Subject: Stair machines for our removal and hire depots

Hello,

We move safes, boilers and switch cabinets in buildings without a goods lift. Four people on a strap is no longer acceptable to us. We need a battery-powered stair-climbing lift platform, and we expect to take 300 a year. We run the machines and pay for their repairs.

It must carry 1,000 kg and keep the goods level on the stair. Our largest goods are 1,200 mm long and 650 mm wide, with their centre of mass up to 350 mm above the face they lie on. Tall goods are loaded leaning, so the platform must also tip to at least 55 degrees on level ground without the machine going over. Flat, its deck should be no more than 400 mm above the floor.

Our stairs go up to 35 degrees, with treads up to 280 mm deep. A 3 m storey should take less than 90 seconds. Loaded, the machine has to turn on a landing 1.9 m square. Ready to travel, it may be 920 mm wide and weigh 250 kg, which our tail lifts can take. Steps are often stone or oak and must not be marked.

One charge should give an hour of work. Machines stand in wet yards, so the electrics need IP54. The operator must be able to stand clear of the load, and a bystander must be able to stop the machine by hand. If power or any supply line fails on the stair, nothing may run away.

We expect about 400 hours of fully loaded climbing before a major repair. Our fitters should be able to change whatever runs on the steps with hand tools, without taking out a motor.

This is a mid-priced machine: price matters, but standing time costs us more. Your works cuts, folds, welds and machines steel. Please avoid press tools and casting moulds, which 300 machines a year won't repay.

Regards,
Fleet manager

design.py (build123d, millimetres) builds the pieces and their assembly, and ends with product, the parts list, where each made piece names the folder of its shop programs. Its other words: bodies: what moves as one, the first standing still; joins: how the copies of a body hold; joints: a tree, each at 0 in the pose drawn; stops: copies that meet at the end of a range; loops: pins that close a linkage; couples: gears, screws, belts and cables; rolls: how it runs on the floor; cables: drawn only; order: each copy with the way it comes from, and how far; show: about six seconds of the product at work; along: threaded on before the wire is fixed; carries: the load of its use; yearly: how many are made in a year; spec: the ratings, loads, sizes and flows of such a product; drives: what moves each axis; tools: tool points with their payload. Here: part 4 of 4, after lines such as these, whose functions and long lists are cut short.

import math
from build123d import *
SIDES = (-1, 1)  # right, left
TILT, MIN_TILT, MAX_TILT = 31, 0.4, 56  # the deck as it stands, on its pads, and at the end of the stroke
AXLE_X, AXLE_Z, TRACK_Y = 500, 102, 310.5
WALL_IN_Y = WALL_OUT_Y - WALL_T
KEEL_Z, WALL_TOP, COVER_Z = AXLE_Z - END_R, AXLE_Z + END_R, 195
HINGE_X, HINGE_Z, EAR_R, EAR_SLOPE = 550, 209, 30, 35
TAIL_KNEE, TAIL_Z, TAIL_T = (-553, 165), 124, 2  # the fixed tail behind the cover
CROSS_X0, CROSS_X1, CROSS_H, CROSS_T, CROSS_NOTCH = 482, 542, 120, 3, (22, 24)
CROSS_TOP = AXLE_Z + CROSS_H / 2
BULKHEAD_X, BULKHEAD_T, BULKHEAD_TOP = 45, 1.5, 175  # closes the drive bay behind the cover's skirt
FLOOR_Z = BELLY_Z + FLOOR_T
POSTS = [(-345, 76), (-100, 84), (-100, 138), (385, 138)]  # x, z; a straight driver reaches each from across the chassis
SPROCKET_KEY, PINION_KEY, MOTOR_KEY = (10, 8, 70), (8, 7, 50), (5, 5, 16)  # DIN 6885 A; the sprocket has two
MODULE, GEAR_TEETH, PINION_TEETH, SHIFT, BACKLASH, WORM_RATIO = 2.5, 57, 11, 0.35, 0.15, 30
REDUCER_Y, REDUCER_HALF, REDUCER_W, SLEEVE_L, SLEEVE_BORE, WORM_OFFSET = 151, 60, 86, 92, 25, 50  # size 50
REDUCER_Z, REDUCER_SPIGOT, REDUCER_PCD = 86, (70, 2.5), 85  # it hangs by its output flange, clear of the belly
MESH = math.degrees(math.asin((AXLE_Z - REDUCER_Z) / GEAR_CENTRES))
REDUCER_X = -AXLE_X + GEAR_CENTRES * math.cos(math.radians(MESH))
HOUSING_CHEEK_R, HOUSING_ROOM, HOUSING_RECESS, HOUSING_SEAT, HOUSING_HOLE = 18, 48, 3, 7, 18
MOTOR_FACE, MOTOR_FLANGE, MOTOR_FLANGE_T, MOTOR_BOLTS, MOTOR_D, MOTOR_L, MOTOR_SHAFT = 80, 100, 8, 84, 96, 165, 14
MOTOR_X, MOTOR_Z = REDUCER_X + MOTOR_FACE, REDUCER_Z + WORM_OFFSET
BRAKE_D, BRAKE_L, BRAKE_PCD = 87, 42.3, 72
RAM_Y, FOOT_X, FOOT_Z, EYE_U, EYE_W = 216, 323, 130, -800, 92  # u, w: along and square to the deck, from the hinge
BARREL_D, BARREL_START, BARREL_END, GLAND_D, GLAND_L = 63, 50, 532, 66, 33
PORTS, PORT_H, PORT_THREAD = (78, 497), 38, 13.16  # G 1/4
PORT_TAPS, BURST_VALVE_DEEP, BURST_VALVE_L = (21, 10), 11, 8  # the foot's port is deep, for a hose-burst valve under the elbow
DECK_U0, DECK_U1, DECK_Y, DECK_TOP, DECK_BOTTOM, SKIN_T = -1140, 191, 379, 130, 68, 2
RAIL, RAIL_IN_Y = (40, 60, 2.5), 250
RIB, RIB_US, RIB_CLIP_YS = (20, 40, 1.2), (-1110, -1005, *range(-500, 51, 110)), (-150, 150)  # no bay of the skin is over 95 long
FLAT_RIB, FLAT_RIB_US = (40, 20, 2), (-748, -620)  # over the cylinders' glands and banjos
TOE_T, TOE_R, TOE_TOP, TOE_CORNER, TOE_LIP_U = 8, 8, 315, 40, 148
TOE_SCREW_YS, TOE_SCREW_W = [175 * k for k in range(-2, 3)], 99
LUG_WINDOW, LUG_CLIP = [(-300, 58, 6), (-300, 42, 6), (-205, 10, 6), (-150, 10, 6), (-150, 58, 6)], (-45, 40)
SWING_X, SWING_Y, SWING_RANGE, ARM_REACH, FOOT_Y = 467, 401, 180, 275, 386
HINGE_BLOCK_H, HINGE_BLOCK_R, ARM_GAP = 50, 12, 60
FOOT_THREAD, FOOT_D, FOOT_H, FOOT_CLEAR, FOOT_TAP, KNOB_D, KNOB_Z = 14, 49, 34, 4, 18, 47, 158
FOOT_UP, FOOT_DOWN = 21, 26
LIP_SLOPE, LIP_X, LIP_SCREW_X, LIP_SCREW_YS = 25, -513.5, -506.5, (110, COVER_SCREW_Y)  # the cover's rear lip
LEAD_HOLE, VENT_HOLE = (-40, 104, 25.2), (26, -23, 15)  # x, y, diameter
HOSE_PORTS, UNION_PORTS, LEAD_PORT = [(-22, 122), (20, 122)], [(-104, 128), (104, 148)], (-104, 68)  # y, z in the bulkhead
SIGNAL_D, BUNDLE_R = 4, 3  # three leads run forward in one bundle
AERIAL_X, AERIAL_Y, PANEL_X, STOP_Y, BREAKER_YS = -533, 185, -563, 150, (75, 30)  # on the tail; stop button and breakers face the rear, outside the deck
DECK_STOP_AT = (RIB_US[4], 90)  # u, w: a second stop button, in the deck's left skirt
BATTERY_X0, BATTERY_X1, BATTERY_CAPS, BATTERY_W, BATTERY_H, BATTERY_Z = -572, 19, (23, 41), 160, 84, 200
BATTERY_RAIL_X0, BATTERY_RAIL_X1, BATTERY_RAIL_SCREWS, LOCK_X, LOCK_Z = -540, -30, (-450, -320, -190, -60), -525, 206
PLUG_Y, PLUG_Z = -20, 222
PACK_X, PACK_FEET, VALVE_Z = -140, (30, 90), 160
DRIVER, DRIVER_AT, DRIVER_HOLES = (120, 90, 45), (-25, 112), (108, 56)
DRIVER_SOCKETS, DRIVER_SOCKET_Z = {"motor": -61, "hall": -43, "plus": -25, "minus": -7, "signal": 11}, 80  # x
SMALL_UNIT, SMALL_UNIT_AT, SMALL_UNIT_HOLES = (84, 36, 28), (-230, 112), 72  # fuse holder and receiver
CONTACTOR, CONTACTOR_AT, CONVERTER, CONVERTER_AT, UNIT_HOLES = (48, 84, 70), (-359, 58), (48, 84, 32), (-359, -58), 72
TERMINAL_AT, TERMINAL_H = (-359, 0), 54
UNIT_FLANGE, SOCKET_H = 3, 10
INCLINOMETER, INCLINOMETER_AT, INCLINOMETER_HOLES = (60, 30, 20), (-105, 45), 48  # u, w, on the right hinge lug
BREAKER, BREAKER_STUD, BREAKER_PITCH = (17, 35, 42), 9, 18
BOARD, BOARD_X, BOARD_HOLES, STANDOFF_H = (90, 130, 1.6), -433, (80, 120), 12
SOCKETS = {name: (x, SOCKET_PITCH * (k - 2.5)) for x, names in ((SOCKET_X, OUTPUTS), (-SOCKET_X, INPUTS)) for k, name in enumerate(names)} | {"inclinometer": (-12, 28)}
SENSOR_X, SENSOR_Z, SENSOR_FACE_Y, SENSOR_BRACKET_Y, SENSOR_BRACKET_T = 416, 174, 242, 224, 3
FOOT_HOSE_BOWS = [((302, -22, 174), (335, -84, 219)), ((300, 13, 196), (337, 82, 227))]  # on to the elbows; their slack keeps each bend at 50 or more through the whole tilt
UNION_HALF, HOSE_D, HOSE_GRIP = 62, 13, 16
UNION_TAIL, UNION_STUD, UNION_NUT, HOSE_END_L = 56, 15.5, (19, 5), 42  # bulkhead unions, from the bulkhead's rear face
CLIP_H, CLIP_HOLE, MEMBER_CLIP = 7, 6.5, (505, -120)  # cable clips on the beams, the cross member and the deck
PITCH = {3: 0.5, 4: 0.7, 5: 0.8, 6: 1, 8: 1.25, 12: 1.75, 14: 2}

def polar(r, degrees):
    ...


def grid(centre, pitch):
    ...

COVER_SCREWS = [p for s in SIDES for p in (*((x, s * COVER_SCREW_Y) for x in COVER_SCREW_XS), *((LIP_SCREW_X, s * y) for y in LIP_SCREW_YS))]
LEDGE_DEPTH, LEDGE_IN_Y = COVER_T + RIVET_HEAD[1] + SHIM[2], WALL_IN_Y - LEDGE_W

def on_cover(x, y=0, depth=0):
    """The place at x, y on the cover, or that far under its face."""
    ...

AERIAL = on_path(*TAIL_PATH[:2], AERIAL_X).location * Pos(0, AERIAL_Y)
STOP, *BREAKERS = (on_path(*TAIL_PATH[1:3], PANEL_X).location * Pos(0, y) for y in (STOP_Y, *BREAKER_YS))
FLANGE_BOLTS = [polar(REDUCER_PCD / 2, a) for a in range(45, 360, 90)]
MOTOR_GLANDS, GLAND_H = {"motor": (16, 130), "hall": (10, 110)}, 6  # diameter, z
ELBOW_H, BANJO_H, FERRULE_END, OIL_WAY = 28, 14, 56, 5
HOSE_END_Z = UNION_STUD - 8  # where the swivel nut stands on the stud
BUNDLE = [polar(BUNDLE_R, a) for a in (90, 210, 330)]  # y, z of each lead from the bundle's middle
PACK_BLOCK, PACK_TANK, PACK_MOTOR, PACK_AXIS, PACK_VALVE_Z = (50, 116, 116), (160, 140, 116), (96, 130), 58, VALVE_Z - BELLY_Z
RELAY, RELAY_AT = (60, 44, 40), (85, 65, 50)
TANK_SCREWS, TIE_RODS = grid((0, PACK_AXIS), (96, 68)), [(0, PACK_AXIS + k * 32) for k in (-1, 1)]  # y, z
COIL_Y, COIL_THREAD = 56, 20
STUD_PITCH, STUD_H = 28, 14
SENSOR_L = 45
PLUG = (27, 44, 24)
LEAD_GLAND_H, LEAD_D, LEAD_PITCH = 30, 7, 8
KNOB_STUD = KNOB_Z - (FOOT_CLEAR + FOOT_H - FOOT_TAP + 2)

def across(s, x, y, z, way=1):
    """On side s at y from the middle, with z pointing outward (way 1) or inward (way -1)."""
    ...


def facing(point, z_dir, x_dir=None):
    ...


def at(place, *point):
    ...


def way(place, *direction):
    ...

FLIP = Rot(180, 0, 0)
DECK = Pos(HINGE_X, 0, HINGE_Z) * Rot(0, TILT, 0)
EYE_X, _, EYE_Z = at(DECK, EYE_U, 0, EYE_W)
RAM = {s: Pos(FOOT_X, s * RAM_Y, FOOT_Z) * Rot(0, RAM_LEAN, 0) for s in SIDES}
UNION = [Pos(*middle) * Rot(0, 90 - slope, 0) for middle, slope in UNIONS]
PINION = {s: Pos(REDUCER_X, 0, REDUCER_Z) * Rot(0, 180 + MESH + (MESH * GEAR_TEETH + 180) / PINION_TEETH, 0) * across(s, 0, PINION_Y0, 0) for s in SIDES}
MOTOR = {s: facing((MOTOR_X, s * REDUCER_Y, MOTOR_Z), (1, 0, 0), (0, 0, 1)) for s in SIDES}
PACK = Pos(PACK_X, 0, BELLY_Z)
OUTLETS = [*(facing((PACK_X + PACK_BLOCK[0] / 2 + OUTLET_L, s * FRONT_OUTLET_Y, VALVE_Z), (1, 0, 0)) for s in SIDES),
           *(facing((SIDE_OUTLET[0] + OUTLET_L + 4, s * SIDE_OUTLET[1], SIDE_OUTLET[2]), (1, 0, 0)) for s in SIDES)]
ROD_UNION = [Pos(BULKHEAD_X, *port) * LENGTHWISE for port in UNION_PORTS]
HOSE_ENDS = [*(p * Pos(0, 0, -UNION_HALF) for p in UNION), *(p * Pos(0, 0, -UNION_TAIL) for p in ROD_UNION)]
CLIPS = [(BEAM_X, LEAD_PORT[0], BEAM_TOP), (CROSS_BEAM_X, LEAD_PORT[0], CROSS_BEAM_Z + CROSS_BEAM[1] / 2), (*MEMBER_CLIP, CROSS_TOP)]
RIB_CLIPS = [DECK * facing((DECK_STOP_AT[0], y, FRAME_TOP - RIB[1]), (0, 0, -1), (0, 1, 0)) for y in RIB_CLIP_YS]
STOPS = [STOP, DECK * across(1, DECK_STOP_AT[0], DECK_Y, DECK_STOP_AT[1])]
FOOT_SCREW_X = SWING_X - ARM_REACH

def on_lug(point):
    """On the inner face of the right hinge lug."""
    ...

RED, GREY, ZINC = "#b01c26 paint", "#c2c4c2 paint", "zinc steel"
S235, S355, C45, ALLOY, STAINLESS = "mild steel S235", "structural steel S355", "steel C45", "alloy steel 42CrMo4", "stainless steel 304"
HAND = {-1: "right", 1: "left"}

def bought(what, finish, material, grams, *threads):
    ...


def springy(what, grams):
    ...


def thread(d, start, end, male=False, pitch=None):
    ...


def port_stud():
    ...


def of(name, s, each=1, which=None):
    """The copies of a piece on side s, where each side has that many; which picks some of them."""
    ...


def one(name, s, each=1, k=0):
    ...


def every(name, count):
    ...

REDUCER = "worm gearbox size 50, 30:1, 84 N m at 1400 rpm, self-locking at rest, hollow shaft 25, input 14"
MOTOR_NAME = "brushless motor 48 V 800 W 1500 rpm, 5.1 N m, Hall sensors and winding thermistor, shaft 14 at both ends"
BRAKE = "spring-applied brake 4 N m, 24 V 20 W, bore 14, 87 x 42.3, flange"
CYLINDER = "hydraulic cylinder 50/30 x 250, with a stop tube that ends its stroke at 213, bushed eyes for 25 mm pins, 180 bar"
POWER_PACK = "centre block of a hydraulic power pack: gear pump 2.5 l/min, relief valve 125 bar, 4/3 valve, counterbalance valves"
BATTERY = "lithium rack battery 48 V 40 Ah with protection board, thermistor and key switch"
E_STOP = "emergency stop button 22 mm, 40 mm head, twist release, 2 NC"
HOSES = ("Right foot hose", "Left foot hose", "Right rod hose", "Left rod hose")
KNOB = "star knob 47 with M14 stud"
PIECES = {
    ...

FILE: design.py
    "End circlip": springy("shaft circlip DIN 471 35 x 1.5, groove 33 x 1.6", 4),
    "Axle circlip": springy("shaft circlip DIN 471 25 x 1.2, groove 23.9 x 1.3", 1.8),
    "Pinion circlip": springy("shaft circlip DIN 471 25 x 1.2, groove 23.9 x 1.3", 1.8),
    **{name: bought("parallel key DIN6885 A {} x {} x {}".format(*size), "bright steel", C45, round(math.prod(size) * 0.0075))
       for name, size in (("Sprocket key", SPROCKET_KEY), ("Pinion key", PINION_KEY), ("Motor key", MOTOR_KEY))},
    "Hinge bush": bought("wrapped composite bush 30 x 34 x 20", "tin-plated steel", "steel strip with sintered bronze and PTFE lining", 30),
    "Track": {**bought("stair-climber track, timing belt AT10 x 2500, 75 wide, steel cords, nylon-faced teeth, 50 cleats", "#1c1c1c rubber", "rubber", 3900), "flexible": True},
    "Reducer case": bought(REDUCER, "#5a7ea6 paint", "aluminium", 1900,
                           *[thread(8, (x, s * REDUCER_W / 2, z), (x, s * (REDUCER_W / 2 - HOUSING_HOLE), z)) for s in SIDES for x, z in FLANGE_BOLTS],
                           *[thread(6, (MOTOR_FACE, y, z), (MOTOR_FACE - 10, y, z)) for y, z in grid((0, WORM_OFFSET), (MOTOR_BOLTS, MOTOR_BOLTS))]),
    "Reducer wheel": bought(REDUCER, "bronze", "bronze rim on an iron hub", 1100),
    "Reducer worm": bought(REDUCER, "bright steel", "case-hardened steel", 500),
    "Motor case": bought(MOTOR_NAME, "black paint", "aluminium", 3300, *[thread(4, (*polar(BRAKE_PCD / 2, a), MOTOR_L), (*polar(BRAKE_PCD / 2, a), MOTOR_L - 12)) for a in (0, 120, 240)]),
    "Motor rotor": bought(MOTOR_NAME, "bright steel", "steel", 1600),
    "Brake body": bought(BRAKE, ZINC, S235, 1080),
    "Brake disc": bought(BRAKE, "black linings", "steel hub, aluminium disc with linings", 80),
    "Cylinder barrel": bought(CYLINDER, "#101010 paint", "steel", 5100, *[thread(PORT_THREAD, (PORT_H, 0, z), (PORT_H - deep, 0, z), pitch=1.337) for z, deep in zip(PORTS, PORT_TAPS)]),
    "Cylinder rod": bought(CYLINDER, "chrome", "steel, hard chromed", 3200),
    "Burst valve": bought("hose-burst valve, insert G 1/4, 350 bar, set to shut at 4 l/min", "blackened steel", "steel", 8, thread(PORT_THREAD, (0, 0, 0), (0, 0, -BURST_VALVE_L), True, 1.337)),
    "Port elbow": bought("hydraulic hose end DN6, swivel elbow G 1/4", ZINC, "steel", 85, port_stud()),
    "Port banjo": bought("hydraulic hose end DN6, banjo G 1/4, with a hose-burst valve in its bolt, set to shut at 4 l/min", ZINC, "steel", 90, port_stud()),
    "Hose union": bought("hydraulic hose union DN6, G 1/4, with two crimped hose ends", ZINC, "steel", 150),
    "Bulkhead union": bought("hydraulic bulkhead union G 1/4 with a crimped hose end DN6", ZINC, "steel", 90, thread(PORT_THREAD, (0, 0, 0), (0, 0, UNION_STUD), True, 1.337)),
    "Union nut": bought("lock nut G 1/4 for a bulkhead union", ZINC, "steel", 7, thread(PORT_THREAD, (0, 0, 0), (0, 0, UNION_NUT[1]), pitch=1.337)),
    "Hose end": bought("hydraulic hose end DN6, straight swivel G 1/4", ZINC, "steel", 45, thread(PORT_THREAD, (0, 0, 0), (0, 0, UNION_STUD - HOSE_END_Z), pitch=1.337)),
    **{name: {**bought("compact hydraulic hose DN6, NBR with steel braid, 225 bar, bend radius 50", "black rubber", "rubber NBR", 45), "flexible": True} for name in HOSES},
    "Pack block": bought(POWER_PACK, "aluminium", "aluminium", 2600, *[thread(8, (x, y, 0), (x, y, 18)) for x, y in grid((0, 0), PACK_FEET)],
                         *[thread(COIL_THREAD, (0, s * COIL_Y, PACK_VALVE_Z), (0, s * (COIL_Y - 12), PACK_VALVE_Z), pitch=1) for s in SIDES],
                         *[thread(6, (PACK_BLOCK[0] / 2, y, z), (PACK_BLOCK[0] / 2 - 15, y, z)) for y, z in TIE_RODS]),
    "Pack tank": bought("oil tank 2.3 l for a power pack, with filler and breather", "black plastic", "HDPE, filled with 1.8 l of oil", 1840,
                        *[thread(6, (-PACK_BLOCK[0] / 2, y, z), (-PACK_BLOCK[0] / 2 - 13, y, z)) for y, z in TANK_SCREWS]),
    "Pack motor": bought("pump motor 48 V 800 W with start relay, coil 24 V", "black paint", "steel", 3400,
                         *[thread(6, (PACK_BLOCK[0] / 2, y, z), (PACK_BLOCK[0] / 2 - 12, y, z), True) for y, z in TIE_RODS]),
    "Valve coil": bought("valve solenoid 24 V 20 W, core tube M20 x 1, plug DIN 43650", "black plastic", "potted coil", 250, thread(COIL_THREAD, (0, 0, 0), (0, 0, -10), True, 1)),
    "Motor driver": bought("brushless motor driver 48 V, 25 A, 50 A peak, current limit, Hall and thermistor inputs, potted, IP65", "black anodised aluminium", "aluminium", 500),
    "Receiver": bought("radio receiver 433 MHz, 5 V, serial output", "black plastic", "ABS", 60),
    "Fuse holder": bought("bolt-down fuse 80 A, 58 V, in a holder", "black plastic", "PA6", 70),
    **{name: bought(f"push-to-reset circuit breaker {amps} A, 58 V, panel stud M12 x 1", "black plastic", "bakelite", 45, thread(12, (0, 0, 0), (0, 0, BREAKER_STUD), True, 1))
       for name, amps in (("Main breaker", 60), ("Control breaker", 5))},
    "Breaker boot": bought("panel nut M12 x 1 with a sealing boot", "black rubber", "brass in silicone", 4, thread(12, (0, 0, 0), (0, 0, 5), pitch=1)),
    "Inclinometer": bought("inclinometer, one axis, 90 degrees each way, 5 V, output 0.5 to 4.5 V, IP67", "black plastic", "PA6", 45),
    "Contactor": bought("sealed contactor 48 V 100 A, coil 24 V", "black plastic", "PA6", 350),
    "Terminal post": bought("insulated terminal post M8, 150 A, foot stud M6", "black plastic", "polyester with brass studs", 50, thread(6, (0, 0, 0), (0, 0, -5), True)),
    "Converter": bought("DC converter 48 V to 24 V, 5 A, potted, fused", "aluminium", "aluminium", 180),
    "Deck switch": bought("inductive proximity switch M12, 24 V NPN open collector, 4 mm", "nickel", "brass", 30, thread(12, (0, 0, 0), (0, 0, -SENSOR_L), True, 1)),
    "Standoff": bought("male-female hexagon standoff M3 x 12 + 5, 5.5 across flats, brass", "brass", "brass", 2.4, thread(3, (0, 0, 0), (0, 0, -5), True), thread(3, (0, 0, STANDOFF_H), (0, 0, STANDOFF_H - 7))),
    "Stop button": bought(E_STOP, "yellow plastic", "PA6", 14, thread(22, (0, 0, -0.5), (0, 0, -13), True, 1.5)),
    "Stop head": bought(E_STOP, "red plastic", "PA6", 14),
    "Stop contacts": bought("fixing ring and contact block, 2 NC, 10 A", "grey plastic", "PA6", 32, thread(22, (0, 0, -TAIL_T), (0, 0, -TAIL_T - 11), pitch=1.5)),
    "Aerial": bought("puck aerial 433 MHz, stud M12 x 1", "black plastic", "ABS", 35, thread(12, (0, 0, 0), (0, 0, -12), True, 1)),
    "Lead gland": bought("cable gland M25 x 1.5 with a seal for two cables of 7 mm, nylon, IP68", "black plastic", "PA6", 19, thread(25, (0, 0, 0), (0, 0, -10), True, 1.5)),
    "Gland nut": bought("locknut M25 x 1.5 for a cable gland, nylon", "black plastic", "PA6", 3, thread(25, (0, 0, 0), (0, 0, 6), pitch=1.5)),
    "Battery": bought(BATTERY, "#161616 paint", "aluminium case with cells, ABS ends", 11500),
    "Battery rail": bought("slide rail for a rack battery", "black anodised aluminium", "aluminium", 650, thread(6, (LOCK_X, 24, LOCK_Z - BATTERY_Z), (LOCK_X, 4, LOCK_Z - BATTERY_Z))),
    "Battery plug": bought("keyed battery plug, 2 poles, 80 A", "black plastic", "PA6", 50),
    "Tube plug": bought("tube end plug for tube 60 x 40 x 1-2.5", "black plastic", "polyethylene", 12),
    "Star knob": bought(KNOB, "#e02a26 plastic", "PA6", 35),
    "Knob stud": bought(KNOB, "blackened steel", "steel", 160, thread(FOOT_THREAD, (0, 0, 0), (0, 0, -KNOB_STUD), True)),
    "Foot": bought("machine foot 49 with M14 bush", "black plastic", "PA6 with a steel bush", 80, thread(FOOT_THREAD, (0, 0, FOOT_H), (0, 0, FOOT_H - FOOT_TAP))),
}
PIECES["Foot sleeve"]["threads"] = [thread(FOOT_THREAD, (0, 0, 0), (0, 0, ARM_GAP))]


def side_bodies(s):
    side = HAND[s]
    return {
        f"{side} sprocket": [*(one(n, s) for n in ("Drive shaft", "Sprocket", "Spacer ring", "End circlip", "Gear", "End washer", "Lock washer", "Shaft screw")), *of("Sprocket key", s, 2),
                             *of("Drive bearing inner", s, 2), *of("Wheel flange", s, 4, (0, 1)), *of("Flange screw", s, 20, range(10))],
        f"{side} idler": [one("Idler", s), *of("Idler bearing outer", s, 2), *of("Wheel flange", s, 4, (2, 3)), *of("Flange screw", s, 20, range(10, 20))],
        f"{side} pinion": [*(one(n, s) for n in ("Pinion shaft", "Pinion key", "Reducer wheel")), *of("Pinion circlip", s, 2)],
        f"{side} rotor": [*(one(n, s) for n in ("Motor rotor", "Reducer worm", "Brake disc")), *of("Motor key", s, 2)],
        f"{side} barrel": [one(n, s) for n in ("Cylinder barrel", "Burst valve", "Port elbow", "Port banjo")],
        f"{side} rod": of("Cylinder rod", s),
        f"{side} arm": [one(n, s) for n in ("Arm knuckle", "Friction screw", "Outrigger arm", "Foot sleeve")],
        f"{side} foot": [one(n, s) for n in ("Star knob", "Knob stud", "Foot nut", "Foot")]}


RIBS, TOE_BUSHES = [*every("Deck rib", len(RIB_US)), *every("Flat rib", len(FLAT_RIB_US))], every("Toe bush", len(TOE_SCREW_YS))
DECK_COPIES = [
    *RIBS, *TOE_BUSHES, "Stop button-2", "Stop head-2", "Stop contacts-2",
    *(c for name, count in (("Deck skin", 1), ("Deck rail", 2), ("Lift beam", 1), ("Deck stub", 8), ("Side tube", 2), ("Tube plug", 4), ("Toe bar", 1), ("Toe plate", 1), ("Toe screw", 5), ("Bar bush", 2), ("Stop bar", 1), ("Bar screw", 2),
                            ("Hinge lug", 2), ("Hinge boss", 2), ("Hinge bush", 2), ("Gusset", 2), ("Rod lug", 4), ("Rest pad", 2), ("Loop plate", 4), ("Strap loop", 4),
                            ("Inclinometer", 1), ("Sensor screw", 2), ("Lug clip", 1), ("Rib clip", 2))
      for c in every(name, count)),
    *(c for s in SIDES for c in (one("Cylinder pin", s, 2, 1), one("Keeper", s, 2, 1), *of("Keeper screw", s, 4, (2, 3))))]


BEAMS = ("Floor beam-1", "Cross beam-1")

def side_joins(s):
    """All welds are MIG, tight all round the drive bay; the skin is bonded with a structural polyurethane."""
    wall, plate, rail, tube_, lug = (one(n, s) for n in ("Wall", "Track plate", "Deck rail", "Side tube", "Hinge lug"))
    welds = [*((wall, c) for c in ("Cross member-1", "Belly-1", "Bulkhead-1", "Tail plate-1", "Cover frame-1", *BEAMS,
                                   *(one(n, s, 2) for n in ("Lower guide", "Guide nose")), *(one(n, s) for n in ("Bearing boss", "Hinge doubler", "Upper guide")))),
             *((b, c) for b in of("Cylinder bracket", s, 2) for c in BEAMS),
             *(pair for n in ("Lower guide", "Guide nose") for pair in (of(n, s, 2), *((c, BEAMS[1]) for c in of(n, s, 2)))),
             *((plate, c) for c in (*of("Post", s, len(POSTS)), one("Pilot post", s), *of("Spigot", s, 2), one("Outer boss", s))),
             *((one("Outer tension block", s), c) for c in (*of("Hinge base", s, 2), one("Swing stop", s))),
             *((rail, c) for c in (*RIBS, "Lift beam-1", "Toe bar-1", *of("Deck stub", s, 4), lug, one("Gusset", s), one("Bar bush", s))),
             *((tube_, c) for c in (*of("Deck stub", s, 4, (1, 2, 3)), *of("Loop plate", s, 2))),
             *(("Lift beam-1", c) for c in of("Rod lug", s, 2)), (lug, one("Hinge boss", s)), (lug, one("Gusset", s)),
             *zip(of("Loop plate", s, 2), of("Strap loop", s, 2)), *zip(of("Hinge base", s, 2), of("Hinge block", s, 2)),
             *((one("Outrigger arm", s), one(n, s)) for n in ("Arm knuckle", "Foot sleeve"))]
    pressed = [*((c, one("Drive shaft", s)) for c in of("Drive bearing inner", s, 2)), (one("Drive bearing outer", s, 2), one("Bearing boss", s)),
               *((c, one("Idler axle", s)) for c in of("Idler bearing inner", s, 2)), *((c, one("Idler", s)) for c in of("Idler bearing outer", s, 2)),
               *((c, one("Pinion housing", s)) for c in (one("Pinion bush", s), *of("Housing dowel", s, 2))),
               (one("Hinge bush", s), one("Hinge boss", s)), (one("Swing pin", s), one("Hinge block", s, 2, 1)), *((c, tube_) for c in of("Tube plug", s, 2))]
    sprung = [(one("Boss circlip", s), one("Bearing boss", s)), (one("End circlip", s), one("Drive shaft", s)), *((c, one("Idler axle", s)) for c in of("Axle circlip", s, 2)),
              *((c, one("Pinion shaft", s)) for c in of("Pinion circlip", s, 2))]
    upset = [*((c, one("Lower guide", s, 2, 1)) for c in of("Lower nut", s, 3)), (one("Beam nut", s), BEAMS[1]), *((c, one("Upper guide", s)) for c in of("Upper nut", s, 4))]
    return [*([*p, "weld"] for p in welds), *([*p, "press"] for p in pressed), *([*p, "snap"] for p in sprung), *([*p, "stake"] for p in upset),
            ["Deck skin-1", rail, "glue"], [one("Rest pad", s), rail, "glue"], [one("Loom strap", s), "Belly-1", "glue"]]


def side_joints(s):
    side, y = HAND[s], [0, 1, 0]
    hinge = lambda name, moves, point, axis, on="chassis", **more: {"name": f"{side} {name}", "type": "hinge", "on": on, "moves": f"{side} {moves}", "at": point, "axis": axis, **more}
    return [hinge("track", "sprocket", [-AXLE_X, s * TRACK_Y, AXLE_Z], y),
            hinge("idler", "idler", [AXLE_X, s * TRACK_Y, AXLE_Z], y),
            hinge("pinion", "pinion", [REDUCER_X, s * REDUCER_Y, REDUCER_Z], y),
            hinge("motor", "rotor", [MOTOR_X, s * REDUCER_Y, MOTOR_Z], [1, 0, 0]),
            hinge("cylinder foot", "barrel", [FOOT_X, s * RAM_Y, FOOT_Z], y),
            {"name": f"{side} stroke", "type": "slide", "on": f"{side} barrel", "moves": f"{side} rod", "at": at(RAM[s], 0, 0, BARREL_END), "axis": way(RAM[s], 0, 0, 1)},
            hinge("outrigger", "arm", [SWING_X, s * SWING_Y, AXLE_Z], [0, 0, -s], range=[0, SWING_RANGE], holds_by=[one("Friction screw", s), one("Swing pin", s)]),
            {"name": f"{side} foot screw", "type": "screw", "on": f"{side} arm", "moves": f"{side} foot", "at": [FOOT_SCREW_X, s * FOOT_Y, AXLE_Z], "axis": [0, 0, -1], "pitch": PITCH[FOOT_THREAD],
             "range": [-360 * FOOT_UP / PITCH[FOOT_THREAD], 360 * FOOT_DOWN / PITCH[FOOT_THREAD]]}]


def side_couples(s):
    side = HAND[s]
    return [{"follows": f"{side} idler", "drive": f"{side} track", "between": [one("Idler", s), one("Sprocket", s)], "belt": one("Track", s)},
            {"follows": f"{side} pinion", "drive": f"{side} track", "ratio": -GEAR_TEETH / PINION_TEETH, "between": [one("Pinion shaft", s), one("Gear", s)]},
            {"follows": f"{side} motor", "drive": f"{side} pinion", "ratio": WORM_RATIO, "between": [one("Reducer worm", s), one("Reducer wheel", s)], "unit": True}]


# Order of assembly
X, Y, Z = Vector(1, 0, 0), Vector(0, 1, 0), Vector(0, 0, 1)
ALONG_DECK, OFF_DECK = Vector(way(DECK, 1, 0, 0)), Vector(way(DECK, 0, 0, 1))


def put(what, direction=None, travel=60):
    return {"put": [what] if isinstance(what, str) else what, **({"from": list(direction), "travel": travel} if direction is not None else {})}


def put_by(what, *moves):
    return {"put": [what] if isinstance(what, str) else what, "path": [list(m) for m in moves]}


def group(name, *steps):
    return {"group": name, "steps": list(steps)}


def chassis_steps():
    """The cylinder brackets, and later the doublers' holes, are held in line on jig bars; each wall is welded and bored by itself first."""
    steps = [put("Belly-1"), put(["Drive floor-1", "Bulkhead-1", "Floor beam-1"], Z, 150), put("Tail plate-1", Z, 100), put("Cover frame-1", Z), put("Cover bar-1", way(on_cover(LIP_SCREW_X), 0, 0, 1)),
             put(every("Cylinder bracket", 4), Z, 220), put("Cross beam-1", X)]
    wall = lambda s: [group(f"{HAND[s]} wall", put(one("Wall", s)), put([one("Bearing boss", s), one("Hinge doubler", s)], -s * Y)), put(f"@{HAND[s]} wall", s * Y, 140)]
    steps += [*wall(-1), put("Cross member-1", Y, 600), *wall(1), put("Sensor bracket-1", Z, 120)]
    for s in SIDES:
        steps += [put([one("Lower guide", s, 2), one("Guide nose", s, 2), one("Upper guide", s)], s * Y, 100), put([one("Lower guide", s, 2, 1), one("Guide nose", s, 2, 1)], s * Y)]
    return steps


def cover_steps(name):
    """The cover's screws, nuts or shims: those on each of its three faces go in together."""
    faces = {}
    for k, place in enumerate(COVER_SCREWS):
        faces.setdefault(tuple(round(v, 5) for v in way(on_cover(*place), 0, 0, 1)), []).append(f"{name}-{k + 1}")
    return [put(names, normal, 18) for normal, names in faces.items()]


def bearing(s, k):
    return [one(f"Drive bearing {part}", s, 2, k) for part in ("inner", "outer", "seals")]


def flange_steps(s, k, direction):
    return [put(one("Wheel flange", s, 4, k), direction), put(of("Flange screw", s, 20, range(5 * k, 5 * k + 5)), direction, 30)]


def shaft_steps(s):
    side, out = HAND[s], s * Y
    return [
        put([*of("Lower nut", s, 3), one("Beam nut", s)], -Z, 20), put(of("Upper nut", s, 4), Z, 20),
        put(one("Track skid", s), -Z), put(of("Strip screw", s, 8, range(4)), -Z, 30), put(one("Wear strip", s), Z, 120), put(of("Strip screw", s, 8, range(4, 8)), Z, 30),
        put_by(one("Inner tension block", s), -90 * out, -110 * X, 200 * Z), put(of("Block screw", s, 3, (0, 1)), out, 40),
        put(one("Tie sleeve", s), Z, 150), put(one("Tie nut", s), Z, 150), put(one("Tie bolt", s), -out, 90),
        put_by(bearing(s, 0), -70 * out, 70 * X, 200 * Z), put_by(one("Boss circlip", s), -70 * out, 70 * X, 200 * Z),
        group(f"{side} sprocket", put(one("Sprocket", s)), *flange_steps(s, 0, -out)),
        put(one("Drive shaft", s), out, 200), put(one("Sprocket key", s, 2), X, 20), put(one("Sprocket key", s, 2, 1), -X, 20),
        put(f"@{side} sprocket", out, 140), put(one("Spacer ring", s), out), put(bearing(s, 1), out), put(one("End circlip", s), out, 20),
        put_by(one("Gear", s), -80 * out, 95 * X, 200 * Z), *(put_by(one(n, s), -45 * out, 60 * X, 200 * Z) for n in ("End washer", "Lock washer", "Shaft screw"))]


def drive_steps(s):
    """The unit goes down beside the gear, out to the wall, and back into mesh."""
    side, out = HAND[s], s * Y
    return [
        group(f"{side} pinion", put(one("Pinion shaft", s)), put(one("Pinion circlip", s, 2, 1), -out, 110), put(one("Pinion key", s), way(PINION[s], 1, 0, 0), 30)),
        group(f"{side} housing", put(one("Pinion housing", s)), put(one("Pinion bush", s), out, 30)),
        group(f"{side} motor", put([one("Motor case", s), one("Motor rotor", s)]), put(of("Motor key", s, 2), Z), put([one("Brake body", s), one("Brake disc", s)], X), put(of("Brake screw", s, 3), X)),
        group(f"{side} drive", put([one(f"Reducer {part}", s) for part in ("case", "wheel", "worm")]), put(f"@{side} pinion", out, 120), put(one("Pinion circlip", s, 2), -out, 30),
              put(f"@{side} housing", out, 80), put(of("Reducer screw", s, 4), out, 90), put(f"@{side} motor", X), put(of("Motor screw", s, 4), X, 30)),
        put_by(f"@{side} drive", Vector(7, 0, 0).rotate(Axis.Y, MESH), 9 * X + 8 * Z, -30 * out, 250 * Z), put(of("Housing dowel", s, 2), out, 110), put(of("Housing screw", s, 3), out, 110)]


def track_steps(s):
    side, out = HAND[s], s * Y
    idler_bearing = lambda k: [one(f"Idler bearing {part}", s, 2, k) for part in ("inner", "outer")]
    return [
        group(f"{side} idler", put(one("Idler", s)), put(idler_bearing(0), -out), put(one("Idler axle", s), out, 140), put(idler_bearing(1), out),
              put(one("Axle circlip", s, 2), -out), put(one("Axle circlip", s, 2, 1), out), *flange_steps(s, 2, -out)),
        put(f"@{side} idler", out, 140), put(one("Track", s), out, 140), *flange_steps(s, 1, out), *flange_steps(s, 3, out),
        group(f"{side} bracket", put(one("Outer tension block", s)), put(of("Hinge base", s, 2), -out), put([*of("Hinge block", s, 2), one("Swing stop", s)], out)),
        group(f"{side} track plate", put(one("Track plate", s)), put(one("Outer boss", s), out), put([*of("Post", s, len(POSTS)), one("Pilot post", s), *of("Spigot", s, 2)], -out),
              put(f"@{side} bracket", out), put(one("Block screw", s, 3, 2), -out, 40), put(of("Base screw", s, 8), out, 30)),
        put(f"@{side} track plate", out, 140), put_by(one("Pilot washer", s), -40 * out, 250 * Z), put_by(of("Post screw", s, len(POSTS) + 1), -48 * out, 250 * Z),
        put(of("Tension screw", s, 2), X, 70), *(put_by(one(n, s), -110 * out, -80 * X, 200 * Z) for n in ("Axle washer", "Axle nut"))]


def wall_unit_steps(s):
    out = s * Y
    return [put_by(one("Motor driver", s), -40 * out, -10 * X, 200 * Z), put_by(of("Driver screw", s, 4), -70 * out, -30 * X, 200 * Z),
            put_by("Fuse holder-1" if s > 0 else "Receiver-1", -28 * out, 200 * Z), put_by(of("Unit screw", s, 2), -40 * out, 200 * Z)]


def deck_steps():
    """The rod lugs are welded to the lift beam first, in line on a jig bar, while a torch gets all round them."""
    steps = [put("Lift beam-1"), put(every("Rod lug", 4), -OFF_DECK, 120), put("Deck rail-1", -Y), put(RIBS, OFF_DECK, 80), put("Deck rail-2", Y), put("Toe bar-1", ALONG_DECK), put(TOE_BUSHES, ALONG_DECK),
             put(every("Bar bush", 2), OFF_DECK, 80)]
    for s in SIDES:
        steps += [put(of("Deck stub", s, 4), s * Y, 100), put(one("Hinge lug", s), -OFF_DECK, 120), put(one("Hinge boss", s), s * Y, 40),
                  put([one("Gusset", s), one("Side tube", s)], -OFF_DECK), put(of("Loop plate", s, 2), s * Y), put(of("Strap loop", s, 2), s * Y)]
    for s in SIDES:
        steps += [put(one("Hinge bush", s), -s * Y, 40), put(one("Tube plug", s, 2), -ALONG_DECK, 30), put(one("Tube plug", s, 2, 1), ALONG_DECK, 30), put(one("Rest pad", s), -OFF_DECK)]
    return steps + [put(["Inclinometer-1", "Lug clip-1"], Y, 40), put(every("Sensor screw", 2), Y, 30), put(every("Rib clip", 2), -OFF_DECK, 30),
                    group("skin", put("Deck skin-1"), put(["Stop button-2", "Stop head-2"], Y), put("Stop contacts-2", -Y)),
                    put("@skin", OFF_DECK, 100), put("Toe plate-1", ALONG_DECK), put(every("Toe screw", 5), ALONG_DECK, 30),
                    put("Stop bar-1", OFF_DECK), put(every("Bar screw", 2), OFF_DECK, 30)]


def pin_steps(s, k, off, *away):
    """A cylinder's foot pin (k = 0) or rod pin; off leads its keeper out of the groove."""
    inward = -90 * s * Y
    return [put_by(one("Cylinder pin", s, 2, k), inward, *away), put_by(one("Keeper", s, 2, k), 4 * off, inward, *away), put_by(of("Keeper screw", s, 4, (2 * k, 2 * k + 1)), inward, *away)]


def cylinder_steps(s):
    port = way(RAM[s], 1, 0, 0)
    return [group(f"{HAND[s]} cylinder", put([one("Cylinder barrel", s), one("Cylinder rod", s)]), put(one("Burst valve", s), port, 40), put([one("Port elbow", s), one("Port banjo", s)], port, 30)),
            put(f"@{HAND[s]} cylinder", Z, 200), *pin_steps(s, 0, -Z, 300 * Z)]


def outrigger_steps(s):
    return [group(f"{HAND[s]} arm", put(one("Outrigger arm", s)), put(one("Arm knuckle", s), X), put(one("Foot sleeve", s), -X), put(one("Friction screw", s), -s * Y, 15),
                  put([one("Star knob", s), one("Knob stud", s)], Z, 150), put(one("Foot nut", s), -Z), put(one("Foot", s), -Z)),
            put(f"@{HAND[s]} arm", s * Y), put(one("Swing pin", s), Z, 180)]


SLOPE, REAR = (Vector(way(place, 0, 0, 1)) for place in (AERIAL, STOP))
ORDER = [
    *chassis_steps(), *cover_steps("Cover shim"), *cover_steps("Cover nut"), *(step for steps in (shaft_steps, wall_unit_steps, drive_steps, track_steps) for s in SIDES for step in steps(s)),
    put(["Rear clip-1", *every("Front clip", 2)], Z, 250),
    group("power pack", put("Pack block-1"), put("Valve coil-1", -Y), put("Valve coil-2", Y), put("Pack tank-1", -X), put(every("Tank screw", 4), X, 80),
          put("Pack motor-1", X), put([f"{name}-1" for name in HOSES[2:]], X, 30), put(every("Bulkhead union", 2), X, 30)),
    put_by("@power pack", -30 * X, 250 * Z), put(every("Pack screw", 4), -Z, 30), put(every("Union nut", 2), X, 20), put(every("Hose end", 2), X, 20),
    *({**put(f"{name}-1"), "in_place": "threaded"} for name in HOSES[:2]), *(put(f"Hose union-{k + 1}", way(place, 0, 0, 1), 30) for k, place in enumerate(UNION)),
    put([*every("Hose grommet", 2), "Lead grommet-1"], X, 20), put(every("Loom strap", 2), Z, 20),
    put("Aerial-1", SLOPE), put_by("Aerial nut-1", -20 * SLOPE, -AERIAL_Y * Y, 70 * X, 200 * Z),
    put(["Stop button-1", "Stop head-1"], REAR), put_by("Stop contacts-1", -20 * REAR, -STOP_Y * Y, 80 * X, 200 * Z),
    put_by(["Main breaker-1", "Control breaker-1"], -20 * REAR, 80 * X, 200 * Z), put(every("Breaker boot", 2), REAR, 30),
    put(["Contactor-1", "Converter-1", "Terminal post-1", *every("Standoff", 4)], Z, 200), put("Control board-1", Z, 200), put([*every("Unit screw", 8)[4:], *every("Board screw", 4)], Z, 200),
    *cylinder_steps(-1), *cylinder_steps(1),
    put("Switch nut-2", Z), put("Deck switch-1", Y), put("Switch nut-1", Y), put("Cover seal-1", Z, 100),
    group("cover", put("Cover-1"), put([*every("Clinch nut", 4), "Vent patch-1"], -Z, 20), put("Lead gland-1", Z, 20), put("Gland nut-1", -Z, 20), put("Battery rail-1", Z), put(every("Rail screw", 4), Z, 30)),
    put_by("@cover", 170 * Z, -700 * X), *cover_steps("Cover screw"),
    put("Battery-1", -X, 600), put("Battery screw-1", Y, 70), put("Battery plug-1", X, 30),
    *outrigger_steps(-1), *outrigger_steps(1),
    group("deck", *deck_steps()), put("@deck", OFF_DECK, 200),
    *(step for s in SIDES for step in (*(put(one(n, s), ALONG_DECK, 250) for n in ("Hinge shim", "Thrust washer")),
                                       put_by(one("Pivot pin", s), -60 * s * Y, 110 * ALONG_DECK, -60 * Z, 350 * X), put(one("Hinge bolt", s), s * Y, 40),
                                       *pin_steps(s, 1, -ALONG_DECK, -150 * OFF_DECK, -500 * X)))]


def cable(d, finish, *points):
    """A cable through points (x, y, z) on the chassis, or (body, point); its first and last stretches are straight, and at each point between them it runs the mean way of the two stretches that meet there."""
    stops = [p if isinstance(p[0], str) else ("chassis", p) for p in points]
    ways = [(Vector(b[1]) - Vector(a[1])).normalized() for a, b in zip(stops, stops[1:])]
    ways = [ways[0], ways[0], *[(a + b).normalized() for a, b in zip(ways[1:], ways[2:-1])], ways[-1], ways[-1]]
    return {"d": d, "finish": finish, "through": [[body, [round(v, 1) for v in p], [round(v, 3) for v in w]] for (body, p), w in zip(stops, ways)]}


def on_side(s, *points):
    return [(x, s * y, z) for x, y, z in points]


def lead(place, x=0, y=0, z=0, length=10):
    """The straight end of a lead that leaves a place along its z."""
    return [at(place, x, y, z), at(place, x, y, z + length)]


def lane(s, y, z):
    """From over the contactor, down between tank and motor, to the belly; y and z are the cable's place in the loom."""
    return on_side(s, (-310, y, z + 85), (-262, y, z + 38), (-222, y, z + 4), (-200, y, z))


def from_board(name, s, y, z):
    x0, y0 = SOCKETS[name]
    return [*lead(BOARD_TOP, x0, y0, length=30), ((BOARD_X + x0 - 370) / 2, (2 * y0 + s * y) / 3, z + 80), (-355, (y0 + 4 * s * y) / 5, z + 100), *lane(s, y, z)]


def to_driver(s, socket, z):
    x, face = DRIVER_SOCKETS[socket], WALL_IN_Y - DRIVER[2] - SOCKET_H
    return on_side(s, (x - 35, 150 - x / 4 - 25, z), (x, face - 15, DRIVER_SOCKET_Z), (x, face, DRIVER_SOCKET_Z))


def from_stud(top, s, y, z):
    return [*lead(Pos(*top)), (top[0] + 6, (2 * top[1] + s * y) / 3, z + 105), (-335, s * (y - 6), z + 102), *lane(s, y, z)]


def battery_lead(k):
    """Plus (k = 1) or minus, from the plug through the gland."""
    x, y = LEAD_HOLE[0] + k * LEAD_PITCH / 2, LEAD_HOLE[1]
    start = BATTERY_X1 + PLUG[0] / 2 + k * LEAD_PITCH / 2
    return [(start, PLUG_Y + PLUG[1] / 2, PLUG_Z), (start, PLUG_Y + PLUG[1] / 2 + 8, PLUG_Z), (start, 48, 246), (24 + 3 * k, 86 + 3 * k, 256), (x + 20, y - 4 + 3 * k, 252 - 3 * k),
            *((x, y, COVER_Z + z) for z in (LEAD_GLAND_H + 4, LEAD_GLAND_H, 0, -10))]


def forward(k, clips):
    """Lead k of the bundle, from the right loom through the bulkhead and that many clips."""
    dy, dz = BUNDLE[k]
    points = [(-70, LEAD_PORT[0] + 10, 36), *((BULKHEAD_X + x, *LEAD_PORT) for x in (-20, -6, 4, 8)), *((x + step, y, z + CLIP_H) for x, y, z in CLIPS[:2] for step in (-12, 0, 12))]
    points += [(CROSS_X0 - 30, CLIPS[2][1], CROSS_TOP - 15), *((CLIPS[2][0] + step, CLIPS[2][1], CROSS_TOP + CLIP_H) for step in (-12, 0, 12))] * (clips > 2)
    return [(x, y + dy, z + dz) for x, y, z in points]


def on_deck(*points):
    return [("deck", p) for p in points]


def over_hinge(k):
    """On from the cross member, round the hinge's axis, where the tilt asks least slack, and through the clip on the right lug."""
    dy, dz = BUNDLE[k]
    return [*forward(k, 3), (HINGE_X - 8, -140 + dy, 188 + dz), *on_deck(at(DECK, -5, -200 + dy, 22 + dz), *(at(on_lug(LUG_CLIP), x, -dz, CLIP_H + dy) for x in (14, 0, -12)))]


def side_cables(s):
    side, barrel = HAND[s], lambda b, y, a: (f"{HAND[s]} barrel", at(RAM[s], b, s * (y - RAM_Y), a))
    gland = lambda name: lead(MOTOR[s] * facing((-MOTOR_D / 2 - GLAND_H, 0, MOTOR_GLANDS[name][1]), (-1, 0, 0)), length=6)
    foot_union, rod_union, bow = UNION[s > 0], ROD_UNION[s > 0], FOOT_HOSE_BOWS[s > 0]
    elbow, banjo, fitting_y = PORT_H + ELBOW_H, PORT_H + BANJO_H, RAM_Y - FERRULE_END
    brake_x, coil_x = MOTOR_X + MOTOR_L + 28, PACK_X - 38
    foot_hose, rod_hose = (BLUE, BLACK)[::s]
    return [
        cable(HOSE_D, foot_hose, *lead(foot_union, z=UNION_HALF), bow[0], (f"{side} barrel", bow[1]), barrel(elbow, fitting_y - 15, PORTS[0]), barrel(elbow, fitting_y, PORTS[0])),
        cable(HOSE_D, rod_hose, *lead(rod_union, z=HOSE_END_Z + HOSE_END_L), *on_side(s, (220, 122, 90), (295, 136, 84), (368, 150, 92)), barrel(88, 165, 20), barrel(84, 168, 110), barrel(62, 165, 230), barrel(32, 135, 360),
              barrel(24, 108, 445), barrel(banjo, fitting_y - 8, PORTS[1]), barrel(banjo, fitting_y, PORTS[1])),
        cable(6, PLUS, *from_stud(STUDS[1], s, 96, 38), *on_side(s, (-140, 104, 38)), *to_driver(s, "plus", 42)),
        cable(6, BLACK, *from_stud(MINUS_STUD, s, 96, 30), *on_side(s, (-130, 100, 30)), *to_driver(s, "minus", 34)),
        cable(9, "orange plastic", *gland("motor"), *on_side(s, (-170, REDUCER_Y, 45), (-100, 160, 55)), *to_driver(s, "motor", 0)[1:]),
        cable(5, SIGNAL, *gland("hall"), *on_side(s, (-185, 142, 36), (-90, 146, 50)), *to_driver(s, "hall", 0)[1:]),
        cable(5, SIGNAL, *from_board(f"{side} driver", s, 88, 46), *on_side(s, (-120, 98, 40)), *to_driver(s, "signal", 42)),
        cable(4, SIGNAL, *from_board(f"{side} brake", s, 96, 53), *on_side(s, (-165, 125, 58), (brake_x, REDUCER_Y, MOTOR_Z - BRAKE_D / 2 - 10), (brake_x, REDUCER_Y, MOTOR_Z - BRAKE_D / 2))),
        cable(4, SIGNAL, *from_board("raise" if s > 0 else "lower", s, 78, 55)[:4], *on_side(s, (-280, 76, VALVE_Z), (coil_x - 15, COIL_Y + 19, VALVE_Z), (coil_x, COIL_Y + 19, VALVE_Z)))]


BLACK, BLUE, PLUS, SIGNAL = "black rubber", "#2468a8 rubber", "red plastic", "grey plastic"
BOARD_TOP = Pos(BOARD_X, 0, FLOOR_Z + STANDOFF_H + BOARD[2])
STUDS = [(CONTACTOR_AT[0], CONTACTOR_AT[1] + k * STUD_PITCH / 2, FLOOR_Z + CONTACTOR[2] + STUD_H) for k in (1, -1)]  # from the main breaker, to the drives
MINUS_STUD = (*TERMINAL_AT, FLOOR_Z + TERMINAL_H)
CONVERTER_TOP = Pos(*CONVERTER_AT, FLOOR_Z + CONVERTER[2])
UNIT_ENDS = [SMALL_UNIT_AT[0] + k * (SMALL_UNIT_HOLES - 12) / 2 for k in (-1, 1)]  # of fuse holder and receiver
UNIT_Y, UNIT_Z = WALL_IN_Y - 16, SMALL_UNIT_AT[1]
RELAY_X, RELAY_Y, RELAY_Z = at(PACK, RELAY_AT[0] - RELAY[0] / 2, *RELAY_AT[1:])
TAIL_STOP, DECK_STOP = (place * Pos(0, 0, -TAIL_T - 45) * FLIP for place in STOPS)  # their terminals
MAIN, CONTROL = ([lead(place * Pos(0, k * BREAKER_PITCH / 2, -TAIL_T - BREAKER[2]) * FLIP) for k in (1, -1)] for place in BREAKERS)  # in and out


def unit_end(s, k, z=0):
    """A lead's end in the rear (k = 0) or front face of the fuse holder or receiver."""
    return on_side(s, (UNIT_ENDS[k] + (20 * k - 10), UNIT_Y, UNIT_Z + z), (UNIT_ENDS[k], UNIT_Y, UNIT_Z + z))


# 48 V, 40 Ah battery, 10 mm2: an 80 A fuse for short circuits, then the 60 A breaker, which trips first and is reset from outside with the deck down. Through the 100 A contactor,
#   in 6 mm2, to two drivers (18 A, 29 A while starting) and the pump's relay (18 A); minus on the terminal post.
# 24 V, 5 A from the converter, on its own 5 A breaker, to the board. Behind the two stop buttons, in series, it feeds six low-side switches: contactor (0.2 A), two brakes (0.85 A),
#   raise and lower solenoids (0.85 A), pump relay (0.4 A). Either button so opens the contactor, sets the brakes and centres the valve; the board does the same on radio loss.
# 5 V, 0.5 A from the board's regulator: controller, receiver and inclinometer. Each driver takes speed, direction and enable from the board, and by one cable its motor's
#   Hall sensors, as the encoder, and thermistor.
# The deck switch (24 V) tells the board that the deck is down. By the inclinometer it holds the deck level on a stair, and stops it at 40 degrees;
#   beyond that the tracks stand still and the deck moves only while the loading key is held. On level ground with the outriggers in, 40 degrees is short of tipping the longest goods,
#   but 1,000 kg of goods 800 long turn the machine over from about 28, which the outrigger switches, still to be drawn, must bar. Four oil hoses, each with a union, lead from the power pack to the cylinders' ends.
CABLES = [
    *side_cables(-1), *side_cables(1),
    cable(LEAD_D, BLACK, *battery_lead(1), (-42, 124, 166), (-70, 180, 164), (-125, 228, 150), *unit_end(1, 1)),
    cable(LEAD_D, BLACK, *battery_lead(-1), (-58, 124, 163), (-88, 146, 125), (-112, 140, 72), (-160, 100, 47), *from_stud(MINUS_STUD, 1, 79, 38)[::-1]),
    cable(LEAD_D, PLUS, *unit_end(1, 0)[::-1], (-296, 228, 85), (-298, 165, 55), (-296, 104, 76), (-306, 90, 130), (-345, 84, 166), (-420, 86, 150), (-480, 84, 116), *MAIN[0][::-1]),
    cable(LEAD_D, PLUS, *MAIN[1], (-480, 66, 112), (-430, 68, 134), (-378, 70, 146), *lead(Pos(*STUDS[0]))[::-1]),
    cable(6, PLUS, *from_stud(STUDS[1], 1, 87, 38), (-140, 80, 52), (RELAY_X - 8, RELAY_Y + 8, RELAY_Z - 8), (RELAY_X, RELAY_Y + 8, RELAY_Z - 8)),
    cable(6, BLACK, *from_stud(MINUS_STUD, 1, 79, 30), (-135, 70, 36), (RELAY_X - 8, RELAY_Y - 6, RELAY_Z - 8), (RELAY_X, RELAY_Y - 6, RELAY_Z - 8)),
    cable(4, SIGNAL, *from_board("pump", 1, 79, 48), (-140, 76, 72), (RELAY_X - 8, RELAY_Y, RELAY_Z + 8), (RELAY_X, RELAY_Y, RELAY_Z + 8)),
    cable(3, PLUS, *MAIN[0], (-508, 73, 100), (-508, 50, 100), *CONTROL[0][::-1]),
    cable(3, PLUS, *CONTROL[1], (-480, 12, 112), (-400, -42, 108), *lead(CONVERTER_TOP, -8, 8)[::-1]),
    cable(3, BLACK, *lead(Pos(*MINUS_STUD), length=5), (-355, -20, 102), *lead(CONVERTER_TOP, 8, 18)[::-1]),
    cable(5, SIGNAL, *lead(CONVERTER_TOP, 0, -14), (-410, -60, 108), *lead(BOARD_TOP, *SOCKETS["supply"], length=25)[::-1]),
    cable(4, SIGNAL, *lead(BOARD_TOP, *SOCKETS["contactor"], length=20), (-400, 30, 84), (CONTACTOR_AT[0] - 30, 46, 86), (CONTACTOR_AT[0] - CONTACTOR[0] / 2, 46, 86)),
    cable(5, SIGNAL, *lead(BOARD_TOP, *SOCKETS["stop"], length=25), (-478, 84, 98), (-498, 135, 102), *lead(TAIL_STOP, y=8, length=6)[::-1]),
    cable(4, SIGNAL, *from_board("receiver", -1, 79, 48), (-160, -120, 30), (-150, -205, 50), (-160, -238, 98), *unit_end(-1, 1)),
    cable(3, BLACK, *unit_end(-1, 0)[::-1], (-310, -232, 150), (-345, -212, 182), (-400, -150, 184), (-480, -40, 176), (-490, 100, 160), (-494, 150, 146), (-510, 178, 136), *lead(AERIAL * FLIP, z=12, length=6)[::-1]),
    cable(SIGNAL_D, SIGNAL, *from_board("deck switch", -1, 79, 38), *forward(1, 2), (420, -120, 96), (444, -156, 138), (428, -176, 168), *lead(across(-1, SENSOR_X, SENSOR_FACE_Y - SENSOR_L, SENSOR_Z, -1))[::-1]),
    cable(SIGNAL_D, BLACK, *from_board("inclinometer", -1, 87, 38), *over_hinge(2), *on_deck(*lead(on_lug(INCLINOMETER_AT) * facing((INCLINOMETER_HOLES / 2 - 6, 0, 12), (1, 0, 0)))[::-1])),
    cable(SIGNAL_D, BLACK, *lead(TAIL_STOP, y=-8, length=6), (-506, 140, 88), (-500, 60, 72), (-492, -55, 80), (-430, -84, 104), (-355, -86, 126), *lane(-1, 87, 30), *over_hinge(0),
          *on_deck(at(DECK, -90, -214, 58), at(DECK, -230, -205, 76), *(at(place, x, 0, CLIP_H) for place in RIB_CLIPS for x in (-12, 0, 12)),
                   *(at(DECK, DECK_STOP_AT[0], y, w) for y, w in ((215, 56), (RAIL_IN_Y, 48), (RAIL_IN_Y + RAIL[0] + 6, 60))), *lead(DECK_STOP, length=10)[::-1]))]

# Track drive: 30 x 57 / 11 = 155 to 1 gives 58 deg/s, which is 4.8 m/min. 1,215 kg on a stair of 35 degrees ask 272 N m a track, the nylon facing on the skid (0.2) 78, and a start
#   within half a second 9: 359 in all; 398 with a friction of 0.3, and 406 with the load 50 off centre. The reducer (0.70 running, 0.44 from rest) is rated for 420 at the track.
#   The driver's limits, 18 A running and 29 A from rest, both give 500; the belt's twelve bearing teeth hold 526. At 500 the gear's hexagon bears 105 MPa, the sprocket's keys 97.
# Spur stage: case-hardened, greased, 34 wide. At the rated 420 the flanks take 1,560 MPa, 1,880 with shocks; they bear 1,500 for good, and about 1,950 for 500 hours of rated climbing.
# Heat: the bay is sealed. A rated climb leaves 260 W in each drive, which takes 7 kJ/K with its housing and the wall: 2.5 K a floor, 45 K after twenty floors without a pause.
#   By the motor's thermistor the driver cuts back from 80 C, which also spares the reducer's oil and seals.
# Tilt: two pistons of 50 on the shortest lever, 142: the rated load asks 86 bar, the rating is at 110 and the peak at the relief valve's 125; 2.5 l/min give 2.6 to 4.3 deg/s.
#   At most 2 l/min leave a cylinder in work; if a hose fails, the burst valves in the ports shut at 4 and the deck stays where it is.
# Outriggers: on their stops at 180 they take 5.7 kN each from the rated load at full tilt, and the deck passes 13 inside their knobs. The friction screw holds 2 N m against 0.6 on a slope of 10 degrees.
product = {
    "name": "Tracked stair-climbing lift platform",
    "yearly": 300,
    "pieces": PIECES,
    "bodies": {"chassis": ["Wall-1"], "deck": DECK_COPIES, **side_bodies(-1), **side_bodies(1)},

    "joins": [*side_joins(-1), *side_joins(1),  # screws without a lock nut or washer, but for the stop bar's, also get thread-locking adhesive
              *([*pair, "weld"] for pair in (("Sensor bracket-1", "Cross member-1"), ("Cover bar-1", "Cover frame-1"), ("Cover bar-1", "Tail plate-1"), ("Drive floor-1", "Belly-1"), *((c, "Toe bar-1") for c in TOE_BUSHES),
                                            *((a, b) for a in ("Bulkhead-1", "Tail plate-1") for b in ("Belly-1", "Cover frame-1")))),
              *(["Deck skin-1", c, "glue"] for c in (*RIBS, "Lift beam-1")), ["Cover seal-1", "Cover frame-1", "glue"], ["Vent patch-1", "Cover-1", "glue"],
              *([c, "Cover-1", "press"] for c in every("Clinch nut", 4)),
              *([*pair, "snap"] for pair in zip(("Rear clip-1", *every("Front clip", 2), "Lug clip-1", *every("Rib clip", 2)),
                                                (*BEAMS, "Cross member-1", "Hinge lug-1", *2 * [RIBS[RIB_US.index(DECK_STOP_AT[0])]]))),
              *([f"Cover nut-{k + 1}", gripped, "stake"] for k, (_, y) in enumerate(COVER_SCREWS) for gripped in (f"Cover shim-{k + 1}", "Cover frame-1" if abs(y) > LEDGE_IN_Y else "Cover bar-1")),
              *([c, "Bulkhead-1", "snap"] for c in (*every("Hose grommet", 2), "Lead grommet-1")),
              ["Battery plug-1", "Battery-1", "press"],  # held by its sprung contacts and a latch
              *([f"{name}-1", end, "crimp"] for name, union in zip(HOSES, (*every("Hose union", 2), *every("Bulkhead union", 2)))
                for end in ("Pack block-1", union))],
    "joints": [{"name": "tilt", "type": "hinge", "on": "chassis", "moves": "deck", "at": [HINGE_X, 0, HINGE_Z], "axis": [0, 1, 0], "range": [MIN_TILT - TILT, MAX_TILT - TILT]},
               *side_joints(-1), *side_joints(1)],
    "loops": [{"between": [f"{HAND[s]} rod", "deck"], "at": [EYE_X, s * RAM_Y, EYE_Z], "axis": [0, 1, 0]} for s in SIDES],
    "couples": [*side_couples(-1), *side_couples(1)],
    "stops": [{"joint": "tilt", "at": MIN_TILT - TILT, "between": ["Rest pad-1", "Wall-1"]},
              *({"joint": f"{HAND[s]} outrigger", "at": SWING_RANGE, "between": [one("Outrigger arm", s), one("Swing stop", s)]} for s in SIDES)],
    "drives": [*({"joint": f"{HAND[s]} track", "by": [one("Motor case", s), one("Motor rotor", s)], "rated": 420, "peak": 500, "speed": 58, "brake": True} for s in SIDES),
               {"joint": "tilt", "by": ["Cylinder barrel-1", "Cylinder rod-1"], "rated": 6100, "peak": 6900, "speed": 2.6, "brake": True}],  # both cylinders together; the counterbalance valves are the brake
    "tools": [{"on": "Deck skin-1", "at": at(DECK, (DECK_U0 + DECK_U1) / 2, 0, DECK_TOP), "payload_kg": 1000}],
    "carries": [{"on": ["Deck skin-1"], "newtons": 9810}],
    "rolls": {"along": [1, 0, 0], "wheels": [[f"{HAND[s]} track", one("Sprocket", s)] for s in SIDES]},  # it runs on the belts round these wheels
    "cables": CABLES,
    "order": ORDER,
    "show": [{"move": {"right outrigger": SWING_RANGE, "left outrigger": SWING_RANGE}, "seconds": 1},
             {"move": {"tilt": MAX_TILT - TILT, "right foot screw": 700, "left foot screw": 700}, "seconds": 1.2},
             {"move": {"tilt": MIN_TILT - TILT}, "seconds": 1.6},
             {"move": {"right outrigger": 0, "left outrigger": 0, "right foot screw": 0, "left foot screw": 0}, "seconds": 0.8},
             {"move": {"roll": -500, "tilt": -10}, "seconds": 2}],
    "spec": {"grams": 224000, "size": [None, 832, None], "volts": 48, "watts": 1600, "run_hours": 1, "ip": 54,
             "flows": [{"of": "oil", "bar": 125, "in": at(start, 0, 0, 2 - HOSE_GRIP), "out": at(end, 0, 0, length), "bore": OIL_WAY}
                       for start, end, length in zip(OUTLETS, HOSE_ENDS, 2 * [2 * UNION_HALF - HOSE_GRIP - 2] + 2 * [UNION_TAIL + HOSE_END_Z + HOSE_END_L - HOSE_GRIP - 2])],
             "loads": [{"on": "Toe plate-1", "newtons": 8130, "way": list(ALONG_DECK), "at": at(DECK, DECK_U1, 0, (DECK_TOP + TOE_TOP) / 2)},  # the rated load at full tilt; the toe screws are of class 10.9
                       *({"joint": f"{HAND[s]} track", "newton_metres": 500} for s in SIDES),
                       *({"on": one("Foot", s), "newtons": 6000, "way": [0, 0, 1]} for s in SIDES)]},
}
